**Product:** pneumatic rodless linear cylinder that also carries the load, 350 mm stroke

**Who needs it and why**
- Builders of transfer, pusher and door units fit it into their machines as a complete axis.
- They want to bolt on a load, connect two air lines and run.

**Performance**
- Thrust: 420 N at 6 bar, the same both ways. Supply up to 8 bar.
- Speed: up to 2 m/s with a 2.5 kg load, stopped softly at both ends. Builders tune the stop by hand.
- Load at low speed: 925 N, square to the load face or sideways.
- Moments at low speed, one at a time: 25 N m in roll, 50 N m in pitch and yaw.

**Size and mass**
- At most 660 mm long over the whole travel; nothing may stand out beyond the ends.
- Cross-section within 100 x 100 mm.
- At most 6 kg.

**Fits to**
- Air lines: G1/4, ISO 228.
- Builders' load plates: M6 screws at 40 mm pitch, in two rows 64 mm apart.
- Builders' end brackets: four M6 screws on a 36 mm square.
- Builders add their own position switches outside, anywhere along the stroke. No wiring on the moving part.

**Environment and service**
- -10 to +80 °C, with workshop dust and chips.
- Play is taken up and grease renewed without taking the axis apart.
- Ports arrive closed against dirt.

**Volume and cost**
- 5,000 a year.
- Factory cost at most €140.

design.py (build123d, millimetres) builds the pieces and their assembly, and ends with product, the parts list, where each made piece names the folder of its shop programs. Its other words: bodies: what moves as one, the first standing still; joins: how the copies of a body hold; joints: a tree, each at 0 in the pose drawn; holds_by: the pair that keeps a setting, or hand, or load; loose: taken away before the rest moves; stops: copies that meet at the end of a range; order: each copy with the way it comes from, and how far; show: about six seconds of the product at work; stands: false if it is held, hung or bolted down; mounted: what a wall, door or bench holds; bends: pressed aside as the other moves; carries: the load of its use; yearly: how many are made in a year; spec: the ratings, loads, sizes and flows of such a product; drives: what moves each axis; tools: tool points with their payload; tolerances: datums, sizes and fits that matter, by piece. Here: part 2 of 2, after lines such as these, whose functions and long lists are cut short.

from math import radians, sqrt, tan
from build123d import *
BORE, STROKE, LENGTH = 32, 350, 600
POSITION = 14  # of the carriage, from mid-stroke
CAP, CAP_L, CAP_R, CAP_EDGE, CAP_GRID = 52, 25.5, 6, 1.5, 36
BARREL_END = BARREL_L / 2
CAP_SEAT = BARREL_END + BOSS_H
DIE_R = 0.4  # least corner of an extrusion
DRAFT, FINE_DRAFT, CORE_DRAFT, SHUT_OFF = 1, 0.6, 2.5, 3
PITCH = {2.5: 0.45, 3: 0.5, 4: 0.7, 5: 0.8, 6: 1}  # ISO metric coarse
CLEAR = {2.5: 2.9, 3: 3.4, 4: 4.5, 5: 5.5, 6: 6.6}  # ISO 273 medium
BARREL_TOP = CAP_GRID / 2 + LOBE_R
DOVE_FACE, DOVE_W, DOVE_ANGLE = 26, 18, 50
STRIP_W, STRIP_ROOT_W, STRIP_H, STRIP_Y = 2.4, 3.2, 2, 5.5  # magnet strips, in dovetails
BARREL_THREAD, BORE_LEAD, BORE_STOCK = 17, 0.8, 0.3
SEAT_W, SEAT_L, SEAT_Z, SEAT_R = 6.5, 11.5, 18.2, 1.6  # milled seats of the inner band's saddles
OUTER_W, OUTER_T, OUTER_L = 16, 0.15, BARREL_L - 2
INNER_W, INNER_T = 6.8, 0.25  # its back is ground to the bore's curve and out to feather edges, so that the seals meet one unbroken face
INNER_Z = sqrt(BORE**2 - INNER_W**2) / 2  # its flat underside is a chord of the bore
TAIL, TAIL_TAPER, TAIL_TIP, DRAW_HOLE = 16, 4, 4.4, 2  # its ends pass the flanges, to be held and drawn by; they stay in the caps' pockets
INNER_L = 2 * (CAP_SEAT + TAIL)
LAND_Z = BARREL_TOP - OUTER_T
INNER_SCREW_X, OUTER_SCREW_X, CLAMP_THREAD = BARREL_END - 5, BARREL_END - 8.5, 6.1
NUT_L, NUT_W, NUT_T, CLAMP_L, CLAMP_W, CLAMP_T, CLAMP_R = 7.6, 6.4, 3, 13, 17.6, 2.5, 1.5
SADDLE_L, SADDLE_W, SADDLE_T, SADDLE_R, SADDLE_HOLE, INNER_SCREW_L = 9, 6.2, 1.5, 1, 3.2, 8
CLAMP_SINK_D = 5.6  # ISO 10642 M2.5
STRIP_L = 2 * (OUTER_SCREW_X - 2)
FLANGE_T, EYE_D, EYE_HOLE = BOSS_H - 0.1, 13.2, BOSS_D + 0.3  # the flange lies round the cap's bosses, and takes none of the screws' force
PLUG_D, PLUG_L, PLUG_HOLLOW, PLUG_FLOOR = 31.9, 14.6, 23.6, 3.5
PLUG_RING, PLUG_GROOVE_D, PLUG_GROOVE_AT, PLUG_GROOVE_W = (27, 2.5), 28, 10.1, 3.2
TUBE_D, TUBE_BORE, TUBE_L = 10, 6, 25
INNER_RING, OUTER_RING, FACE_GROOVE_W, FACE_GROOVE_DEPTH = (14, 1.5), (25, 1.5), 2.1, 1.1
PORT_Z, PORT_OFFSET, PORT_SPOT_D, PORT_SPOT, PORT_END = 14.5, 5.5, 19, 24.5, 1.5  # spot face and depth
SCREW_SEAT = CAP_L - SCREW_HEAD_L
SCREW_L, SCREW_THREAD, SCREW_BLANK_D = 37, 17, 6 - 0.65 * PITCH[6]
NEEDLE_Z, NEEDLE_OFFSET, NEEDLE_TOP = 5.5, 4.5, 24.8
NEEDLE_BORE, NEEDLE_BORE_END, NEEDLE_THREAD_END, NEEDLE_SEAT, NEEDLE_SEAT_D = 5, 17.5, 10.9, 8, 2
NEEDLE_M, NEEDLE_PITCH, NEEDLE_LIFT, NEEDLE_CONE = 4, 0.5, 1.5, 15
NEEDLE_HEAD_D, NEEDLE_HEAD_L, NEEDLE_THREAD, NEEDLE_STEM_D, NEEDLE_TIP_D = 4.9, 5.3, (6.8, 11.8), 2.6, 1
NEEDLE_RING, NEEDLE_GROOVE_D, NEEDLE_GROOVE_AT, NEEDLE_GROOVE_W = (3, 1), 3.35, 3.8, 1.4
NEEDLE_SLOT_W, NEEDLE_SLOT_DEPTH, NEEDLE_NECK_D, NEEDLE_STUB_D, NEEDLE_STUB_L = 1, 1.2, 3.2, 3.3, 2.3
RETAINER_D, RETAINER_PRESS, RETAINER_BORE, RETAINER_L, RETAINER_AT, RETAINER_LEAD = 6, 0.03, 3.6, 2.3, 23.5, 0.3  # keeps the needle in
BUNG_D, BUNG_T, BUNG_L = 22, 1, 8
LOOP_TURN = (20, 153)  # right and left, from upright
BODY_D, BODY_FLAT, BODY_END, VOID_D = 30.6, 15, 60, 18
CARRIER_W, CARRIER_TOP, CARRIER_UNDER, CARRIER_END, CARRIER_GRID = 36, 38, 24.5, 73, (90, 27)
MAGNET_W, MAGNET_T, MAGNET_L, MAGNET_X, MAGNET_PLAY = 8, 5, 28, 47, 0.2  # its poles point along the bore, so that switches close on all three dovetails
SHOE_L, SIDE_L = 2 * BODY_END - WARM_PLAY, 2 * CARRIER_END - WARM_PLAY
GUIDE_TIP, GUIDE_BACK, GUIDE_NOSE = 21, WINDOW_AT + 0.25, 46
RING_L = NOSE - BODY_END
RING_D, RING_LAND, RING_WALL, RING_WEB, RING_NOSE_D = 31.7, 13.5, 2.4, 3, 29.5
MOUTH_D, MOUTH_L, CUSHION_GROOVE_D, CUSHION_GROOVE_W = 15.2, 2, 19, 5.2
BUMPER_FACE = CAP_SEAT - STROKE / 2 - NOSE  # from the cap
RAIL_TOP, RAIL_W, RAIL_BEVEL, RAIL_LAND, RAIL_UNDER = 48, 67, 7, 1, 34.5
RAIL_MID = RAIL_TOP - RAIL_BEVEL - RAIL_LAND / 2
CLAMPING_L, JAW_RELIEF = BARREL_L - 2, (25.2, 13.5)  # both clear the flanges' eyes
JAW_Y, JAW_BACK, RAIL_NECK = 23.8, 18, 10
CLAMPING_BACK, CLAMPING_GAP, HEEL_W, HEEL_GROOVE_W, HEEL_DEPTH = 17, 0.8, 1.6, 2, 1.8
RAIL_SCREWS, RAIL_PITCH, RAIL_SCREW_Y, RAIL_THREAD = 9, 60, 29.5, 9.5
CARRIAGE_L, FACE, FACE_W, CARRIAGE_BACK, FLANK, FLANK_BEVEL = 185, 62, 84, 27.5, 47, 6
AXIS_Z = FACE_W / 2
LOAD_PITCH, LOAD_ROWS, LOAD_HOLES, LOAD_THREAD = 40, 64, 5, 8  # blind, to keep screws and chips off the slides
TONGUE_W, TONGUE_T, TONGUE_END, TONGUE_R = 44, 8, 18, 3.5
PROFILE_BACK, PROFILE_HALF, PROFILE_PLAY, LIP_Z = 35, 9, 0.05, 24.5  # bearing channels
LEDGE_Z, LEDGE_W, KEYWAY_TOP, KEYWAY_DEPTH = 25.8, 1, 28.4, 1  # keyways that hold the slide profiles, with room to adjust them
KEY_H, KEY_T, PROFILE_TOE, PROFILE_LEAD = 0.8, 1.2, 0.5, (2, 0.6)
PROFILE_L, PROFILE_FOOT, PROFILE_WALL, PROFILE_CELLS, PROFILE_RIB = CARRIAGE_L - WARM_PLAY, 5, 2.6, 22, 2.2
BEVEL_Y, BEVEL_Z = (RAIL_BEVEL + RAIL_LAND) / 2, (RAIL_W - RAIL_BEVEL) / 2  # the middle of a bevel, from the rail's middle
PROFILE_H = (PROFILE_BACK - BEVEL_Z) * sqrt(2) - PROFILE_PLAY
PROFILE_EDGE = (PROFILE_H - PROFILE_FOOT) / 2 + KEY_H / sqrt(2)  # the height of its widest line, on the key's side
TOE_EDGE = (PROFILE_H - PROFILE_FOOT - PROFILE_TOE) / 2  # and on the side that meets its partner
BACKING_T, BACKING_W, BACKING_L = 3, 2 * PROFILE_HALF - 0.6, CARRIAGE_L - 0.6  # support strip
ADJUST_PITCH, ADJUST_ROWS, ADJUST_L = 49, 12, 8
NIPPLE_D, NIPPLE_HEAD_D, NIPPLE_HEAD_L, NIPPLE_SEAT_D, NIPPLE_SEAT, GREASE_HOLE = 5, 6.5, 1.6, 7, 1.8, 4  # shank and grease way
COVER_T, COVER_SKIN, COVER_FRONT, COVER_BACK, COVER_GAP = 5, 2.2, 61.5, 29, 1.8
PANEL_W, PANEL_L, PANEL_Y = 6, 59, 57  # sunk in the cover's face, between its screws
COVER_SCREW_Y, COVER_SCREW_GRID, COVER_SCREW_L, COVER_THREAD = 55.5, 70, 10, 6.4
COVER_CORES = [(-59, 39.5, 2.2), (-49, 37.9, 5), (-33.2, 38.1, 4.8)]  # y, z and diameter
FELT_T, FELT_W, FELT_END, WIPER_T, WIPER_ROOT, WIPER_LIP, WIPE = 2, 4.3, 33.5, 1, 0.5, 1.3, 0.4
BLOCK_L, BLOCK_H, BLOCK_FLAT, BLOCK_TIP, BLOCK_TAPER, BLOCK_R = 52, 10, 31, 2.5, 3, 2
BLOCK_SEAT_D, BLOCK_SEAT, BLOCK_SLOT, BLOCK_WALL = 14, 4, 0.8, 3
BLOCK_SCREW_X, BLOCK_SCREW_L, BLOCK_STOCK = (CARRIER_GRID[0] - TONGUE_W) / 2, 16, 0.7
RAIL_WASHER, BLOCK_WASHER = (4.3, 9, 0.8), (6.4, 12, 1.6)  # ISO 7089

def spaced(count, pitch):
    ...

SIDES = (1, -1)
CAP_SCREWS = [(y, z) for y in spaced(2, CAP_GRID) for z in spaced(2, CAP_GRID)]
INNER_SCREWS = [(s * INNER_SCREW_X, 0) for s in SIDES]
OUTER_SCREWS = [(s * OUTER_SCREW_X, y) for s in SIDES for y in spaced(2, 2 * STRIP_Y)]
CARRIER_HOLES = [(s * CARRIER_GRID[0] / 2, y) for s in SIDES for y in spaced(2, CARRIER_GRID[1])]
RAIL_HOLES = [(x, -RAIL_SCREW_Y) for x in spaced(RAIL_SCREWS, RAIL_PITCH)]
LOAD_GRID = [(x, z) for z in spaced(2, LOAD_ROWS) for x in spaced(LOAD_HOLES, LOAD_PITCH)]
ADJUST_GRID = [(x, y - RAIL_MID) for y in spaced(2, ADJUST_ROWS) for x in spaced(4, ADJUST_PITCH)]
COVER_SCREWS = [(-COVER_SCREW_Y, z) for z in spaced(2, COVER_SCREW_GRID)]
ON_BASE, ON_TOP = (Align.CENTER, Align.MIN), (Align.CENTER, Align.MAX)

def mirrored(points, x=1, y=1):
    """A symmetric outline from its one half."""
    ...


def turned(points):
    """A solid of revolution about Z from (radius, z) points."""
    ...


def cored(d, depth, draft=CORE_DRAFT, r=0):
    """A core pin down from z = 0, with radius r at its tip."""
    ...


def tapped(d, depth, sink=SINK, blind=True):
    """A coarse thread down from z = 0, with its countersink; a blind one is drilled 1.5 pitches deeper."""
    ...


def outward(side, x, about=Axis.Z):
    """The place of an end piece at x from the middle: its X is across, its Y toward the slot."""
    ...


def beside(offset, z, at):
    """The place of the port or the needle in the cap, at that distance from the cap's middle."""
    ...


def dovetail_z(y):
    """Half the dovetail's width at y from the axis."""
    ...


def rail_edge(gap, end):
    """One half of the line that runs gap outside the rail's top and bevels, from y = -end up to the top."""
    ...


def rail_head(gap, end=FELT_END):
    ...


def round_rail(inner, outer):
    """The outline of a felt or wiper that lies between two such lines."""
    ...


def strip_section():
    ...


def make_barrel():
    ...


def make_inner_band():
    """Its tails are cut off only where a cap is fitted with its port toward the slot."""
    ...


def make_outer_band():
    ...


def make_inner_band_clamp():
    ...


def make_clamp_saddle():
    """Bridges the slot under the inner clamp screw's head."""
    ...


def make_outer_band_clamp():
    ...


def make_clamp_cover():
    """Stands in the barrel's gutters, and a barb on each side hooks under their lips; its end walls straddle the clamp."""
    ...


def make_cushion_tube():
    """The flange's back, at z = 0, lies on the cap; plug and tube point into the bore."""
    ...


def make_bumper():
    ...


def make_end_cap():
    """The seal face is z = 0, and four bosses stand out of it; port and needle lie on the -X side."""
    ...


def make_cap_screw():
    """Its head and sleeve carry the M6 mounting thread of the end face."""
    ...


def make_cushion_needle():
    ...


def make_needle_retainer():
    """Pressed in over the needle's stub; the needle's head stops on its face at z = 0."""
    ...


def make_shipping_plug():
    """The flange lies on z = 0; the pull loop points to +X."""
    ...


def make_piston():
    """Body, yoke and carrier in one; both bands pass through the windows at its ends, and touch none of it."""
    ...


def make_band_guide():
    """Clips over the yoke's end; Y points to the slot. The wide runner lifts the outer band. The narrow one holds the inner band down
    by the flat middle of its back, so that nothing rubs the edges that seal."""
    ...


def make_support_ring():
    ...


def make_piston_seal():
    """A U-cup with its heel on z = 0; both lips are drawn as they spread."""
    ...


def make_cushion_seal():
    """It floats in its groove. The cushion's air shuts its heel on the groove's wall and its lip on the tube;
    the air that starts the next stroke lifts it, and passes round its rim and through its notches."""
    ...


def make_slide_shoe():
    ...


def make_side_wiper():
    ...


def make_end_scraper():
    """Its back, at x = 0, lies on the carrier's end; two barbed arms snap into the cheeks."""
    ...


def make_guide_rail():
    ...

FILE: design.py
def clamping_section():
    """It rocks on its heel in the rail's groove, and its claw bears on the dovetail's flank."""
    top, face, claw = RAIL_UNDER - HEEL_GROOVE_W + HEEL_W + 0.05, RAIL_NECK + CLAMPING_GAP, DOVE_FACE - 0.3
    with BuildSketch() as s:
        Polygon((-top, CLAMPING_BACK), (-top, RAIL_NECK - HEEL_DEPTH), (HEEL_W - top, RAIL_NECK - HEEL_DEPTH), (HEEL_W - top, face), (-claw, face),
                (-claw, dovetail_z(claw)), (-JAW_Y, dovetail_z(JAW_Y)), (-JAW_Y, CLAMPING_BACK), align=None)
        fillet(s.vertices(), DIE_R)
    return s.sketch


def make_clamping_rail():
    with BuildPart() as p:
        with BuildSketch(Plane.YZ):
            add(clamping_section())
        extrude(amount=CLAMPING_L / 2, both=True)
        with Locations(*RAIL_HOLES):
            Hole(CLEAR[4] / 2)
    return p.part


def carriage_section():
    """As extruded, with the long leg that the tongue is cut from."""
    roof, lip, inner = -RAIL_MID - PROFILE_HALF, -RAIL_MID + PROFILE_HALF, FLANK - TONGUE_T
    outside = [(-FACE, -FACE_W / 2), (-CARRIAGE_BACK, -FACE_W / 2)], [(-CARRIAGE_BACK, inner), (TONGUE_END, inner), (TONGUE_END, FLANK), (FLANK_BEVEL - FACE, FLANK), (-FACE, FACE_W / 2)]
    wall = lambda y, out, floor: [(y - out * LEDGE_W, LEDGE_Z), (y + out * KEYWAY_DEPTH, LEDGE_Z), (y + out * KEYWAY_DEPTH, KEYWAY_TOP), (y, KEYWAY_TOP), (y, floor)]
    channel = lambda floor: [(-CARRIAGE_BACK, LIP_Z), (lip - LEDGE_W, LIP_Z), *wall(lip, 1, floor), *wall(roof, -1, floor)[::-1]]
    with BuildSketch() as s:
        Polygon(*outside[0], *[(y, -z) for y, z in channel(PROFILE_BACK)], *channel(inner)[::-1], *outside[1], align=None)
        fillet(s.vertices(), DIE_R)
    return s.sketch


def make_carriage():
    with BuildPart() as p:
        with BuildSketch(Plane.YZ):
            add(carriage_section())
        extrude(amount=CARRIAGE_L / 2, both=True)
        with BuildSketch(Plane.XY.offset(FLANK - TONGUE_T - 1)):  # the leg is cut back to the tongue
            with Locations(*[(s * (TONGUE_W + CARRIAGE_L) / 2, -CARRIAGE_BACK) for s in SIDES]):
                RectangleRounded(CARRIAGE_L, FACE_W, TONGUE_R, align=ON_BASE)
        extrude(amount=TONGUE_T + 1, mode=Mode.SUBTRACT)
        with Locations(Plane.XZ.offset(FACE)):
            with Locations(*LOAD_GRID):
                add(tapped(6, LOAD_THREAD), mode=Mode.SUBTRACT)
        with Locations(*[(x, y, FLANK) for x, y in ADJUST_GRID]):
            add(tapped(5, TONGUE_T, sink=0, blind=False), mode=Mode.SUBTRACT)
        with Locations(*nipple_places()):
            CounterBoreHole(NIPPLE_D / 2, NIPPLE_SEAT_D / 2, NIPPLE_SEAT, depth=TONGUE_T + 1)
        with Locations(*[outward(side, CARRIAGE_L / 2, Axis.Y) for side in SIDES]):
            with Locations(*COVER_SCREWS):
                add(tapped(5, COVER_THREAD), mode=Mode.SUBTRACT)
    return p.part


def nipple_places():
    return [Pos(0, -RAIL_MID, FLANK), Pos(0, -RAIL_MID, -FACE_W / 2) * Rot(180, 0, 0)]


def make_slide_profile():
    """A wedge between the rail's bevel, at z = 0, and the corner of the channel; cored from behind.
    Its key, at +Y, runs in the channel's wall and its toe meets its partner's, so that the pair stays in without the rail."""
    pitch, end, key, toe = (PROFILE_L - PROFILE_RIB) / PROFILE_CELLS, PROFILE_L / 2, KEY_T / sqrt(2), PROFILE_FOOT + PROFILE_TOE
    wide, root = PROFILE_FOOT + PROFILE_EDGE, (PROFILE_H - PROFILE_FOOT) / 2 + key
    with BuildPart() as p:
        with BuildSketch(Plane.YZ):
            Polygon((PROFILE_FOOT, 0), (wide, PROFILE_EDGE), (wide - key, PROFILE_EDGE + key), (PROFILE_H - root, root), (0.6, PROFILE_H - 0.6), (-0.6, PROFILE_H - 0.6),
                    (-toe - TOE_EDGE, TOE_EDGE), (-toe, 0), align=None)
        extrude(amount=end, both=True)
        with BuildSketch(Plane.XZ):
            cell = (pitch - PROFILE_RIB) / 2
            with Locations(*[(x, PROFILE_WALL) for x in spaced(PROFILE_CELLS, pitch)]):
                Polygon(*mirrored([(cell - 0.5, 0), (cell, 0.5), (cell + 0.15, PROFILE_H)], x=-1), align=None, mode=Mode.ADD)
            Polygon(*mirrored([(1.5, 0), (1, 0.6)], x=-1), align=None)  # grease crosses here
            for s in SIDES:  # draft and lead-in on the ends
                Polygon((s * end, PROFILE_EDGE), (s * end, PROFILE_H), (s * (end - 0.1), PROFILE_H), align=None)
                Polygon((s * (end - PROFILE_LEAD[0]), 0), (s * end, 0), (s * end, PROFILE_LEAD[1]), align=None)
        extrude(amount=2 * PROFILE_FOOT, both=True, mode=Mode.SUBTRACT)
        with BuildSketch():  # grease groove
            SlotOverall(PROFILE_L - 12, 1.6)
        extrude(amount=0.5, taper=20, mode=Mode.SUBTRACT)
        with Locations((0, -toe - TOE_EDGE)):  # the notches of two profiles meet under the nipple
            Cylinder(1.8, 2 * PROFILE_H, mode=Mode.SUBTRACT)
    return p.part


def make_support_strip():
    with BuildPart() as p:
        with BuildSketch():
            Rectangle(BACKING_L, BACKING_W)
            Circle(GREASE_HOLE / 2, mode=Mode.SUBTRACT)
        extrude(amount=BACKING_T)
    return p.part


def cover_pockets():
    """The room for wiper and felt, and the cores round it."""
    with BuildPart() as p:
        with BuildSketch():
            Polygon(*rail_head(FELT_W + 0.2, FELT_END - 0.2), align=None)
            for y, z, d in COVER_CORES:
                with Locations((y, z), (y, -z)):
                    Circle(d / 2)
        extrude(amount=COVER_T - COVER_SKIN, taper=DRAFT)
    return p.part


def make_wiper_cover():
    """Lies on the carriage at z = 0, with its pockets on that side."""
    edge = rail_edge(COVER_GAP, FELT_END + 0.2)
    with BuildPart() as p:
        with BuildSketch():
            with Locations((-COVER_BACK, 0)):
                RectangleRounded(COVER_FRONT - COVER_BACK, FACE_W, 1, align=(Align.MAX, Align.CENTER))
            Polygon(*mirrored([(0, LIP_Z), (edge[0][0], LIP_Z), *edge], y=-1), align=None, mode=Mode.SUBTRACT)
        extrude(amount=COVER_T, taper=DRAFT)
        add(cover_pockets(), mode=Mode.SUBTRACT)
        with BuildSketch(Plane.XY.offset(COVER_T)):
            with Locations((-PANEL_Y, 0)):
                RectangleRounded(PANEL_W, PANEL_L, 1)
        extrude(amount=COVER_SKIN - COVER_T, taper=DRAFT, mode=Mode.SUBTRACT)
        with Locations(*[(y, z, COVER_T) for y, z in COVER_SCREWS]):
            add(cored(CLEAR[5] + 0.1, COVER_T, FINE_DRAFT), mode=Mode.SUBTRACT)
    return p.part


def make_wiper():
    """A flat rim up to z = 0, and a lip that leans outward onto the rail."""
    with BuildPart() as p:
        with BuildSketch():
            Polygon(*round_rail(WIPER_ROOT, FELT_W), align=None)
        extrude(amount=WIPER_T, dir=(0, 0, -1))
        with BuildSketch():
            Polygon(*round_rail(WIPER_ROOT, COVER_GAP - 0.1), align=None)
        with BuildSketch(Plane.XY.offset(WIPER_LIP)):
            Polygon(*round_rail(-WIPE, 0.8 - WIPE), align=None)
        loft(ruled=True)
    return p.part


def make_felt():
    with BuildPart() as p:
        with BuildSketch():
            Polygon(*round_rail(-WIPE, FELT_W), align=None)
        extrude(amount=FELT_T, dir=(0, 0, 1))
    return p.part


def top_edges(part):
    """The rim of the faces that look up."""
    edges = [e for f in part.faces() if f.normal_at().Z > 0.8 for e in f.edges()]
    return [e for e in edges if edges.count(e) == 1]


def block_screw_cores():
    """Two seats that are open to the sides, each with a slot so that the block can be set against the tongue."""
    with BuildPart() as p:
        for y in spaced(2, CARRIER_GRID[1]):
            with BuildSketch(Plane((BLOCK_SCREW_X, y, BLOCK_SEAT), x_dir=(0, y, 0), z_dir=(0, 0, 1))):
                SlotCenterPoint((5, 0), (0, 0), BLOCK_SEAT_D)
            extrude(amount=BLOCK_H, taper=-4)
            fillet(p.faces(Select.LAST).sort_by(Axis.Z)[0].edges(), 0.5)
            with BuildSketch(Plane.XY.offset(BLOCK_SEAT)):
                with Locations((BLOCK_SCREW_X, y)):
                    SlotCenterToCenter(BLOCK_SLOT, CLEAR[6] + 0.6)
            extrude(amount=-BLOCK_SEAT, taper=5)
    return p.part


def block_casting(stock=0.0):
    """The thrust face is x = 0, and stock lies on it; the underside is cored."""
    w, fall = CARRIER_W / 2, (BLOCK_H - BLOCK_TIP) / (BLOCK_L - BLOCK_FLAT)
    with BuildPart() as p:
        with BuildSketch() as plan:
            Polygon(*mirrored([(-stock, -w), (BLOCK_FLAT + BLOCK_WALL, -w), (BLOCK_L, BLOCK_TAPER - w)], y=-1), align=None)
            fillet(plan.vertices(), BLOCK_R)
        extrude(amount=BLOCK_H, taper=2)
        split(bisect_by=Plane((BLOCK_FLAT, 0, BLOCK_H), z_dir=(fall, 0, 1)), keep=Keep.BOTTOM)
        fillet(top_edges(p.part), 0.8)
        add(block_screw_cores(), mode=Mode.SUBTRACT)
        add(block_pocket(), mode=Mode.SUBTRACT)
    return p.part


def block_pocket():
    fall, inner = (BLOCK_H - BLOCK_TIP) / (BLOCK_L - BLOCK_FLAT), CARRIER_W / 2 - BLOCK_WALL
    waist, reach = (CARRIER_GRID[1] - BLOCK_SEAT_D) / 2 - BLOCK_WALL, BLOCK_SEAT_D / 2 + BLOCK_WALL
    half = [(BLOCK_WALL + 0.5, -inner), (BLOCK_SCREW_X - reach, -inner), (BLOCK_SCREW_X - reach, -waist), (BLOCK_SCREW_X + reach, -waist),
            (BLOCK_SCREW_X + reach, 0.5 - inner), (BLOCK_L - 7, BLOCK_TAPER - inner - 0.5)]
    with BuildPart() as p:
        with BuildSketch() as plan:
            Polygon(*mirrored(half, y=-1), align=None)
            fillet(plan.vertices(), BLOCK_R)
        extrude(amount=BLOCK_H - BLOCK_WALL, taper=4)
        split(bisect_by=Plane((BLOCK_FLAT - BLOCK_WALL, 0, BLOCK_H - BLOCK_WALL), z_dir=(fall, 0, 1)), keep=Keep.BOTTOM)
        fillet(top_edges(p.part), 1)
    return p.part


def make_drive_block():
    with BuildPart() as p:
        add(block_casting(BLOCK_STOCK))
        split(bisect_by=Plane.YZ)
    return p.part


# Bought pieces


def socket_screw(d, length, head_d, head_h, key):
    tip, edge = 0.12 * d, 0.1 * head_h
    with BuildPart() as p:
        add(turned([(0, -length), (d / 2 - tip, -length), (d / 2, tip - length), (d / 2, 0), (head_d / 2, 0), (head_d / 2, head_h - edge), (head_d / 2 - edge, head_h), (0, head_h)]))
        with BuildSketch(Plane.XY.offset(head_h)):
            RegularPolygon(key / 2, 6, major_radius=False)
        extrude(amount=-0.55 * head_h, mode=Mode.SUBTRACT)
    return p.part


def headless_screw(outline, key, depth):
    with BuildPart() as p:
        add(turned(outline))
        with BuildSketch():
            RegularPolygon(key / 2, 6, major_radius=False)
        extrude(amount=-depth, mode=Mode.SUBTRACT)
    return p.part


def washer(bore, outside, thickness):
    return turned([(bore / 2, 0), (outside / 2, 0), (outside / 2, thickness), (bore / 2, thickness)])


def o_ring(bore, cord):
    with BuildPart() as p:
        Torus((bore + cord) / 2, cord / 2)
    return p.part


def make_inner_clamp_screw():
    return socket_screw(3, INNER_SCREW_L, 5.5, 3, 2.5)


def make_outer_clamp_screw():
    return headless_screw([(0, -8), (1, -8), (1.25, -7.75), (1.25, -1.55), (CLAMP_SINK_D / 2, 0), (0, 0)], 1.5, 1.1)


def make_rail_screw():
    return socket_screw(4, 16, 7, 4, 3)


def make_rail_washer():
    return washer(*RAIL_WASHER)


def make_adjusting_screw():
    return headless_screw([(0, -ADJUST_L), (1.9, -ADJUST_L), (2.5, 0.6 - ADJUST_L), (2.5, 0), (0, 0)], 2.5, 3)


def make_cover_screw():
    return socket_screw(5, COVER_SCREW_L, 8.5, 5, 4)


def make_block_screw():
    return socket_screw(6, BLOCK_SCREW_L, 10, 4, 4)


def make_block_washer():
    return washer(*BLOCK_WASHER)


def make_barrel_o_ring():
    return o_ring(*PLUG_RING)


def make_cap_o_ring():
    return o_ring(*OUTER_RING)


def make_inner_o_ring():
    return o_ring(*INNER_RING)


def make_needle_o_ring():
    return o_ring(*NEEDLE_RING)


def make_sensing_magnet():
    """Magnetised along X, the only way it fits its slot; it also keys the support ring to the piston."""
    with BuildPart() as p:
        Box(MAGNET_W, MAGNET_T, MAGNET_L, align=(Align.CENTER, *ON_BASE))
        chamfer(p.edges(), 0.3)
    return p.part


def make_magnet_strip():
    with BuildPart() as p:
        with BuildSketch(Plane.YZ) as section:
            Polygon(*strip_section(), align=None)
            fillet(section.vertices(), DIE_R)
        extrude(amount=STRIP_L / 2, both=True)
    return p.part


def make_grease_nipple():
    """DIN 3405 funnel type, driven in; the head bears on z = 0."""
    r, head = NIPPLE_D / 2 + 0.04, NIPPLE_HEAD_D / 2
    return turned([(0.7, -4), (r - 0.3, -4), (r, -3.4), (r, 0), (head, 0), (head, NIPPLE_HEAD_L), (head - 0.6, NIPPLE_HEAD_L), (0.7, 0.2)])


AXIS = Pos(0, 0, AXIS_Z)
SLED = Pos(POSITION, 0, AXIS_Z)
ENDS = [AXIS * outward(side, CAP_SEAT) for side in SIDES]
CAPS = [AXIS * outward(side, CAP_SEAT, Axis.Y) for side in SIDES]
PORTS = [cap * beside(-PORT_OFFSET, PORT_Z, CAP / 2) for cap in CAPS]
NEEDLES = [cap * beside(NEEDLE_OFFSET, NEEDLE_Z, NEEDLE_TOP) for cap in CAPS]
RINGS = [SLED * outward(side, BODY_END) for side in SIDES]
COVERS = [SLED * outward(side, CARRIAGE_L / 2, Axis.Y) for side in SIDES]
HALVES = [SLED * Rot(0, 0, turn) for turn in (0, 180)]
PLUGS = [Pos(port.position) * Plane.XZ.location * Rot(0, 0, 90 + turn) for port, turn in zip(PORTS, LOOP_TURN)]
PROFILES = [SLED * Pos(0, row * BEVEL_Y - RAIL_MID, side * BEVEL_Z) * Rot(90 - side * (90 + 45 * row), 0, 0) * Rot(0, 0, 90 - 90 * side * row) * Pos(0, 0, PROFILE_PLAY)
            for side in SIDES for row in SIDES]

if __name__ == "__main__":
    assembly = Compound(children=[
        AXIS * make_barrel(),  # Barrel-1
        *[AXIS * Pos(0, s * STRIP_Y, LAND_Z) * make_magnet_strip() for s in SIDES],  # Magnet strip
        AXIS * Pos(0, 0, INNER_Z + INNER_T / 2) * make_inner_band(),  # Inner band-1
        AXIS * Pos(0, 0, LAND_Z + OUTER_T / 2) * make_outer_band(),  # Outer band-1
        *[AXIS * Pos(x, y, INNER_Z - NUT_T) * make_inner_band_clamp() for x, y in INNER_SCREWS],  # Inner band clamp
        *[AXIS * Pos(x, y, SEAT_Z) * make_clamp_saddle() for x, y in INNER_SCREWS],  # Clamp saddle
        *[AXIS * Pos(x, y, SEAT_Z + SADDLE_T) * make_inner_clamp_screw() for x, y in INNER_SCREWS],  # Inner clamp screw
        *[AXIS * Pos(s * OUTER_SCREW_X, 0, BARREL_TOP) * make_outer_band_clamp() for s in SIDES],  # Outer band clamp
        *[AXIS * Pos(x, y, BARREL_TOP + CLAMP_T) * make_outer_clamp_screw() for x, y in OUTER_SCREWS],  # Outer clamp screw
        *[AXIS * Rot(0, 0, turn) * Pos(OUTER_SCREW_X, 0, 0) * make_clamp_cover() for turn in (0, 180)],  # Clamp cover
        *[end * make_cushion_tube() for end in ENDS],  # Cushion tube
        *[end * Pos(0, 0, -BUMPER_FACE) * make_bumper() for end in ENDS],  # Bumper
        *[end * Pos(0, 0, -FLANGE_T - PLUG_GROOVE_AT - PLUG_GROOVE_W / 2) * make_barrel_o_ring() for end in ENDS],  # Barrel O-ring
        *[end * Pos(0, 0, -FACE_GROOVE_DEPTH / 2) * make_cap_o_ring() for end in ENDS],  # Cap O-ring
        *[end * Pos(0, 0, -FACE_GROOVE_DEPTH / 2) * make_inner_o_ring() for end in ENDS],  # Inner O-ring
        *[cap * make_end_cap() for cap in CAPS],  # End cap
        *[cap * Pos(y, z, SCREW_SEAT) * make_cap_screw() for cap in CAPS for y, z in CAP_SCREWS],  # Cap screw
        *[place * make_cushion_needle() for place in NEEDLES],  # Cushion needle
        *[place * Pos(0, 0, -NEEDLE_GROOVE_AT) * make_needle_o_ring() for place in NEEDLES],  # Needle O-ring
        *[place * Pos(0, 0, RETAINER_AT - NEEDLE_TOP) * make_needle_retainer() for place in NEEDLES],  # Needle retainer
        *[place * make_shipping_plug() for place in PLUGS],  # Shipping plug
        AXIS * make_guide_rail(),  # Guide rail-1
        AXIS * make_clamping_rail(),  # Clamping rail-1
        *[AXIS * Pos(x, y, CLAMPING_BACK) * make_rail_washer() for x, y in RAIL_HOLES],  # Rail washer
        *[AXIS * Pos(x, y, CLAMPING_BACK + RAIL_WASHER[2]) * make_rail_screw() for x, y in RAIL_HOLES],  # Rail screw
        SLED * make_piston(),  # Piston-1
        *[half * Rot(90, 0, 0) * make_band_guide() for half in HALVES],  # Band guide
        *[ring * make_support_ring() for ring in RINGS],  # Support ring
        *[ring * Pos(0, 0, RING_LAND) * make_piston_seal() for ring in RINGS],  # Piston seal
        *[ring * Pos(0, 0, RING_L - MOUTH_L - CUSHION_GROOVE_W) * make_cushion_seal() for ring in RINGS],  # Cushion seal
        *[half * Pos(MAGNET_X, MAGNET_L / 2, 0) * Rot(90, 0, 0) * make_sensing_magnet() for half in HALVES],  # Sensing magnet
        *[half * make_slide_shoe() for half in HALVES],  # Slide shoe
        *[half * Pos(0, CARRIER_GRID[1] / 2, CARRIER_UNDER) * make_side_wiper() for half in HALVES],  # Side wiper
        *[half * Pos(CARRIER_END, 0, 0) * make_end_scraper() for half in HALVES],  # End scraper
        SLED * make_carriage(),  # Carriage-1
        *[place * make_slide_profile() for place in PROFILES],  # Slide profile
        SLED * Pos(0, -RAIL_MID, PROFILE_BACK) * make_support_strip(),  # Support strip-1
        *[SLED * Pos(x, y, PROFILE_BACK + BACKING_T + ADJUST_L) * make_adjusting_screw() for x, y in ADJUST_GRID],  # Adjusting screw
        *[SLED * place * Pos(0, 0, -NIPPLE_SEAT) * make_grease_nipple() for place in nipple_places()],  # Grease nipple
        *[cover * make_wiper_cover() for cover in COVERS],  # Wiper cover
        *[cover * Pos(0, 0, COVER_T - COVER_SKIN) * make_wiper() for cover in COVERS],  # Wiper
        *[cover * make_felt() for cover in COVERS],  # Felt
        *[cover * Pos(y, z, COVER_T) * make_cover_screw() for cover in COVERS for y, z in COVER_SCREWS],  # Cover screw
        *[half * Pos(TONGUE_W / 2, 0, CARRIER_TOP) * make_drive_block() for half in HALVES],  # Drive block
        *[SLED * Pos(x, y, CARRIER_TOP + BLOCK_SEAT) * make_block_washer() for x, y in CARRIER_HOLES],  # Block washer
        *[SLED * Pos(x, y, CARRIER_TOP + BLOCK_SEAT + BLOCK_WASHER[2]) * make_block_screw() for x, y in CARRIER_HOLES],  # Block screw
    ])


def copies(name, count=2, first=1):
    return [f"{name}-{k}" for k in range(first, first + count)]


def made(name, material, finish, **words):
    return {name: {"folder": name.lower().replace(" ", "_"), "material": material, "finish": finish, **words}}


def thread(male, d, pitch, start, end):
    return {"male": male, "d": d, "pitch": pitch, "from": list(start), "to": list(end)}


def pairs(a, b, join):
    """Two like ends: a copy with a number is the same at both."""
    return [[n if n[-1].isdigit() else f"{n}-{k}" for n in (a, b)] + [join] for k in (1, 2)]


def put(names, way=None, travel=30, **words):
    return {"put": names if isinstance(names, list) else [names], **({"from": list(way), "travel": travel} if way else {}), **words}


def point(place, z=0):
    return [round(v, 2) for v in (place * Pos(0, 0, z)).position]


EXTRUDED, NBR, POM, NYLON, BAND_STEEL = "aluminium 6063-T6", "rubber NBR", "acetal (POM)", "PA6-GF30", "stainless spring steel 301"
UP, DOWN, FRONT, BACK = (0, 0, 1), (0, 0, -1), (0, -1, 0), (0, 1, 0)
ENDWISE = [(k, (side, 0, 0), (-side, 0, 0)) for k, side in enumerate(SIDES, 1)]  # the end's number, its way out and its way in
RIGHT_END, LEFT_END = STROKE / 2 - POSITION, -STROKE / 2 - POSITION
NEEDLE_SHUT, NEEDLE_OPEN = (round(360 * way / NEEDLE_PITCH) for way in (NEEDLE_LIFT, NEEDLE_TOP - NEEDLE_STUB_L - RETAINER_AT))  # five turns from its seat to its retainer

product = {
    "name": "Pneumatic rodless cylinder with slide guide, 32 x 350",
    "yearly": 5000,
    "pieces": {
        **made("Barrel", EXTRUDED, "aluminium", threads=[
            *[thread(False, 6, 1, (s * BARREL_END, y, z), (s * (BARREL_END - BARREL_THREAD), y, z)) for s in SIDES for y, z in CAP_SCREWS],
            *[thread(False, 2.5, PITCH[2.5], (x, y, LAND_Z - STRIP_H), (x, y, LAND_Z - CLAMP_THREAD)) for x, y in OUTER_SCREWS]]),
        **made("Inner band", BAND_STEEL, "stainless steel", flexible=True),
        **made("Outer band", BAND_STEEL, "stainless steel", flexible=True),
        **made("Inner band clamp", "steel DC01", "zinc steel"),
        **made("Clamp saddle", "steel DC01", "zinc steel"),
        **made("Outer band clamp", "steel DC01", "zinc steel"),
        **made("Clamp cover", POM, "black plastic"),
        **made("Cushion tube", NYLON, "black plastic"),
        **made("Bumper", NBR, "black rubber"),
        **made("End cap", "aluminium A356", "black paint", threads=[thread(False, NEEDLE_M, NEEDLE_PITCH, (-NEEDLE_BORE_END, NEEDLE_OFFSET, NEEDLE_Z), (-NEEDLE_THREAD_END, NEEDLE_OFFSET, NEEDLE_Z))]),
        **made("Cap screw", "bolt steel 23MnB4", "zinc steel", threads=[thread(True, 6, 1, (0, 0, SCREW_THREAD - SCREW_L), (0, 0, -SCREW_L))]),
        **made("Cushion needle", "brass C360", "brass", threads=[thread(True, NEEDLE_M, NEEDLE_PITCH, (0, 0, -NEEDLE_THREAD[0]), (0, 0, -NEEDLE_THREAD[1]))]),
        **made("Needle retainer", "brass C360", "brass"),
        **made("Shipping plug", "LDPE", "clear"),
        **made("Guide rail", EXTRUDED, "aluminium"),
        **made("Clamping rail", EXTRUDED, "aluminium"),
        **made("Piston", EXTRUDED, "aluminium"),
        **made("Band guide", POM, "red plastic"),
        **made("Support ring", POM, "red plastic"),
        **made("Piston seal", NBR, "black rubber"),
        **made("Cushion seal", NBR, "black rubber"),
        **made("Slide shoe", POM, "red plastic"),
        **made("Side wiper", "TPU", "black plastic"),
        **made("End scraper", POM, "black plastic"),
        **made("Carriage", EXTRUDED, "aluminium"),
        **made("Slide profile", POM, "black plastic"),
        **made("Support strip", "steel DC01", "zinc steel"),
        **made("Wiper cover", NYLON, "black plastic"),
        **made("Wiper", NBR, "black rubber"),
        **made("Felt", "felt", "grey felt"),
        **made("Drive block", "aluminium A380", "black paint"),
        "Magnet strip": {"bought": f"flexible magnet profile {STRIP_ROOT_W} x {STRIP_H}, NdFeB in NBR, 0.55 T", "material": NBR, "finish": "dark grey rubber", "grams": 15},
        "Sensing magnet": {"bought": f"block magnet {MAGNET_L} x {MAGNET_W} x {MAGNET_T}, NdFeB N42M, magnetised across the {MAGNET_W}", "material": "NdFeB", "finish": "chrome", "grams": 8.4},
        "Barrel O-ring": {"bought": "ORING {}x{}".format(*PLUG_RING), "material": NBR},
        "Cap O-ring": {"bought": "ORING {}x{}".format(*OUTER_RING), "material": NBR},

        "Inner O-ring": {"bought": "ORING {}x{}".format(*INNER_RING), "material": NBR},
        "Needle O-ring": {"bought": "ORING {}x{}".format(*NEEDLE_RING), "material": NBR},
        "Inner clamp screw": {"bought": f"ISO4762 M3x{INNER_SCREW_L} with thread lock", "finish": "zinc steel"},  # 1 N m
        "Outer clamp screw": {"bought": "ISO10642 M2.5x8 with thread lock", "finish": "blackened steel"},
        "Rail screw": {"bought": "ISO4762 M4x16", "finish": "zinc steel"},
        "Rail washer": {"bought": "ISO7089 M4", "finish": "zinc steel"},
        "Adjusting screw": {"bought": f"ISO4026 M5x{ADJUST_L} with thread lock", "finish": "zinc steel"},  # seated with 1.5 N m, then backed off a quarter to half a turn
        "Cover screw": {"bought": f"ISO4762 M5x{COVER_SCREW_L} with thread lock", "finish": "zinc steel"},  # 0.8 N m, on plastic
        "Block screw": {"bought": f"DIN 7984 M6x{BLOCK_SCREW_L} low-head socket screw, 10.9", "material": "steel", "finish": "zinc steel", "grams": 5,
                        "threads": [thread(True, 6, 1, (0, 0, 0), (0, 0, -BLOCK_SCREW_L))]},
        "Block washer": {"bought": "ISO7089 M6", "finish": "zinc steel"},
        "Grease nipple": {"bought": "DIN 3405 funnel grease nipple, drive-in 5 mm", "material": "steel", "finish": "zinc steel", "grams": 1},
    },
    "bodies": {
        "frame": ["Barrel-1"],
        # the piston floats crosswise on the tongue, and the cushion seals in their grooves; one body
        "carriage": ["Piston-1", "Carriage-1", "Support strip-1", *copies("Slide profile", 4), *copies("Adjusting screw", len(ADJUST_GRID)),
                     *[c for name in ("Cover screw", "Block washer", "Block screw") for c in copies(name, 4)],
                     *[c for name in ("Band guide", "Support ring", "Piston seal", "Cushion seal", "Sensing magnet", "Slide shoe", "Side wiper", "End scraper", "Grease nipple",
                                      "Wiper cover", "Wiper", "Felt", "Drive block") for c in copies(name)]],
        **{f"needle {k}": [f"Cushion needle-{k}", f"Needle O-ring-{k}"] for k in (1, 2)},
        **{f"plug {k}": [f"Shipping plug-{k}"] for k in (1, 2)},
    },
    "joins": [
        *pairs("Bumper", "Cushion tube", "press"),
        *pairs("Clamp cover", "Barrel-1", "snap"),  # on ramps, so that fingers pull it off
        *pairs("Needle retainer", "End cap", "press"),
        *pairs("Band guide", "Piston-1", "snap"),
        *pairs("Slide shoe", "Piston-1", "snap"),
        *pairs("End scraper", "Piston-1", "snap"),
        *pairs("Grease nipple", "Carriage-1", "press"),
    ],
    "joints": [
        {"name": "stroke", "type": "slide", "on": "frame", "moves": "carriage", "at": point(SLED), "axis": [1, 0, 0], "range": [LEFT_END, RIGHT_END]},
        *[{"name": f"cushion {k}", "type": "screw", "on": "frame", "moves": f"needle {k}", "at": point(place), "axis": list(BACK), "pitch": NEEDLE_PITCH,
           "range": [NEEDLE_OPEN, NEEDLE_SHUT], "holds_by": [f"Needle O-ring-{k}", f"End cap-{k}"]} for k, place in enumerate(NEEDLES, 1)],
        *[{"name": f"unplug {k}", "type": "slide", "on": "frame", "moves": f"plug {k}", "at": point(place), "axis": list(FRONT), "range": [0, BUNG_L + 2], "loose": True}
          for k, place in enumerate(PORTS, 1)],
    ],
    "stops": [
        {"joint": "stroke", "at": RIGHT_END, "between": ["Support ring-1", "Bumper-1"]},
        {"joint": "stroke", "at": LEFT_END, "between": ["Support ring-2", "Bumper-2"]},
        *[{"joint": f"cushion {k}", "at": NEEDLE_SHUT, "between": [f"Cushion needle-{k}", f"End cap-{k}"]} for k in (1, 2)],
        *[{"joint": f"cushion {k}", "at": NEEDLE_OPEN, "between": [f"Cushion needle-{k}", f"Needle retainer-{k}"]} for k in (1, 2)],
    ],
    "bends": [  # the bands' humps travel with the piston, whose guides part them ahead of the yoke
        *[["Inner band-1", c] for c in ("Piston-1", *copies("Band guide"), *copies("Support ring"), *copies("Piston seal"))],
        *[["Outer band-1", c] for c in ("Piston-1", *copies("Band guide"), *copies("End scraper"))],
    ],
    "drives": [{"joint": "stroke", "by": ["Barrel-1", "Piston-1"], "rated": 420, "peak": 560, "speed": 2000}],  # effective thrust at 6 and 8 bar
    "tools": [{"on": "Carriage-1", "at": [POSITION, -FACE, AXIS_Z], "payload_kg": 94}],
    "carries": [{"on": ["Carriage-1"], "newtons": 925}],
    "order": [
        put("Piston-1"),
        *[put(f"Band guide-{k}", out, CARRIER_END - GUIDE_TIP + 5) for k, out, _ in ENDWISE],
        *[step for k, out, _ in ENDWISE for step in (
            {"group": f"piston end {k}", "steps": [put(f"Support ring-{k}"), put([f"Piston seal-{k}", f"Cushion seal-{k}"], out, 15)]},  # one is stretched on, one folded in
            put(f"@piston end {k}", out, 40))],
        put(copies("Sensing magnet"), BACK, 35),
        put("Slide shoe-1", BACK, 10),
        put("Slide shoe-2", FRONT, 10),
        put(copies("Side wiper"), (1, 0, 0), SIDE_L + 15),
        put("Inner band-1", in_place="threaded"),
        {"group": "barrel", "steps": [put("Barrel-1"), put(copies("Magnet strip"), UP, 5)]},
        put("@barrel", (-1, 0, 0), INNER_L + 5),
        # The left end first. Each flange is threaded onto the band's tail, which is held while the greased O-ring enters the bore.
        # The right tail is drawn with 60 N while its screw is tightened: the band then stays taut down to -10 C.
        *[step for k, out, inward in ENDWISE[::-1] for step in (
            {"group": f"cushion {k}", "steps": [
                put(f"Cushion tube-{k}"),
                put([f"Bumper-{k}", f"Barrel O-ring-{k}"], inward, 35),
                put([f"Cap O-ring-{k}", f"Inner O-ring-{k}"], out, 8),
                put(f"Inner band clamp-{k}", UP, 20)]},
            put(f"@cushion {k}", out, 65),
            put(f"Clamp saddle-{k}", UP, 12),
            put(f"Inner clamp screw-{k}", UP, 20))],
        *[step for k, out, _ in ENDWISE for step in (
            {"group": f"needle {k}", "steps": [put(f"Cushion needle-{k}"), put(f"Needle O-ring-{k}", FRONT, 8)]},
            {"group": f"cap {k}", "steps": [put(f"End cap-{k}"), put(f"@needle {k}", FRONT, 22), put(f"Needle retainer-{k}", FRONT, 6)]},
            put(f"@cap {k}", out, TAIL + 5),
            put(copies("Cap screw", 4, 4 * k - 3), out, 45))],  # with thread lock and 8 N m
        put("Outer band-1", in_place="threaded"),
        *[put(f"End scraper-{k}", path=[[15 * out[0], 0, 0], [0, 0, 20]]) for k, out, _ in ENDWISE],
        put(copies("Outer band clamp"), UP, 10),
        put(copies("Outer clamp screw", 4), UP, 12),
        put(copies("Clamp cover"), UP, 12),
        put("Guide rail-1", path=[[0, -3, -3], [0, -20, 0]]),
        put("Clamping rail-1", UP, 30),
        put(copies("Rail washer", RAIL_SCREWS), UP, 20),
        put(copies("Rail screw", RAIL_SCREWS), UP, 35),
        *[{"group": f"wiper cover {k}", "steps": [put(f"Wiper cover-{k}"), put(f"Wiper-{k}", inward, 8), put(f"Felt-{k}", inward, 8)]} for k, _, inward in ENDWISE],
        {"group": "carriage", "steps": [
            put("Carriage-1"),
            put("Grease nipple-1", UP, 8),
            put("Grease nipple-2", DOWN, 8),
            put("Support strip-1", (1, 0, 0), CARRIAGE_L + 5),
            *[put(profile, (1, 0, 0), CARRIAGE_L + 5) for profile in copies("Slide profile", 4)],
            put(copies("Adjusting screw", len(ADJUST_GRID)), UP, 12)]},
        put("@carriage", (1, 0, 0), (LENGTH + CARRIAGE_L) / 2 + 10),
        *[step for k, out, _ in ENDWISE for step in (  # each cover from its own end, so that the lip trails
            put(f"@wiper cover {k}", out, (LENGTH - CARRIAGE_L) / 2 + POSITION + 10),
            put(copies("Cover screw", 2, 2 * k - 1), out, 15))],
        put(copies("Drive block"), UP, 15),
        put(copies("Block washer", 4), UP, 10),
        put(copies("Block screw", 4), UP, 25),
        put(copies("Shipping plug"), FRONT, 12),
    ],
    "show": [
        {"move": {"stroke": RIGHT_END}, "seconds": 1},
        {"move": {"stroke": LEFT_END}, "seconds": 1.8},
        {"move": {"stroke": RIGHT_END}, "seconds": 1.8},
        {"move": {"stroke": 0}, "seconds": 1.2},
    ],
    "tolerances": {
        "Barrel": {"features": [{"at": [0, 0, -BORE / 2], "size": "H9", "ra": 0.4}]},
    },
    "stands": False,
    "mounted": copies("End cap"),
    "spec": {
        "size": [LENGTH, 88, 90],  # without the shipping plugs
        "grams": 5300,
        "celsius": [-10, 80],
        "mates": [["End cap-1", "G1/4"], ["End cap-2", "G1/4"], ["Carriage-1", "M6"], ["Cap screw-1", "M6"]],
        "loads": [{"in": "Barrel-1", "bar": 8}, {"on": "Carriage-1", "newtons": 925, "way": list(BACK), "at": [POSITION, -FACE, AXIS_Z]}],
        "work": [{"drive": "stroke", "by": "fluid", "out": "stroke", "travel": STROKE, "newtons": 420, "rated": 483}],
        "flows": [
            *[{"of": "air", "bar": 8, "in": point(port, -BUNG_L - 3), "out": point(ring, RING_L + 5), "bore": TUBE_BORE} for port, ring in zip(PORTS, RINGS)],
            *[{"of": "air", "bar": 8, "in": point(end * Pos(PLUG_HOLLOW / 2 - 2, 0), -PLUG_L / 2), "out": point(port, -BUNG_L - 3), "bore": 1,  # the cushion's air, past the needle
               "open": {"stroke": at, f"cushion {k}": 0}, "shut": {"stroke": at, f"cushion {k}": NEEDLE_SHUT}}
              for k, end, port, at in zip((1, 2), ENDS, PORTS, (RIGHT_END, LEFT_END))],
        ],
    },
}
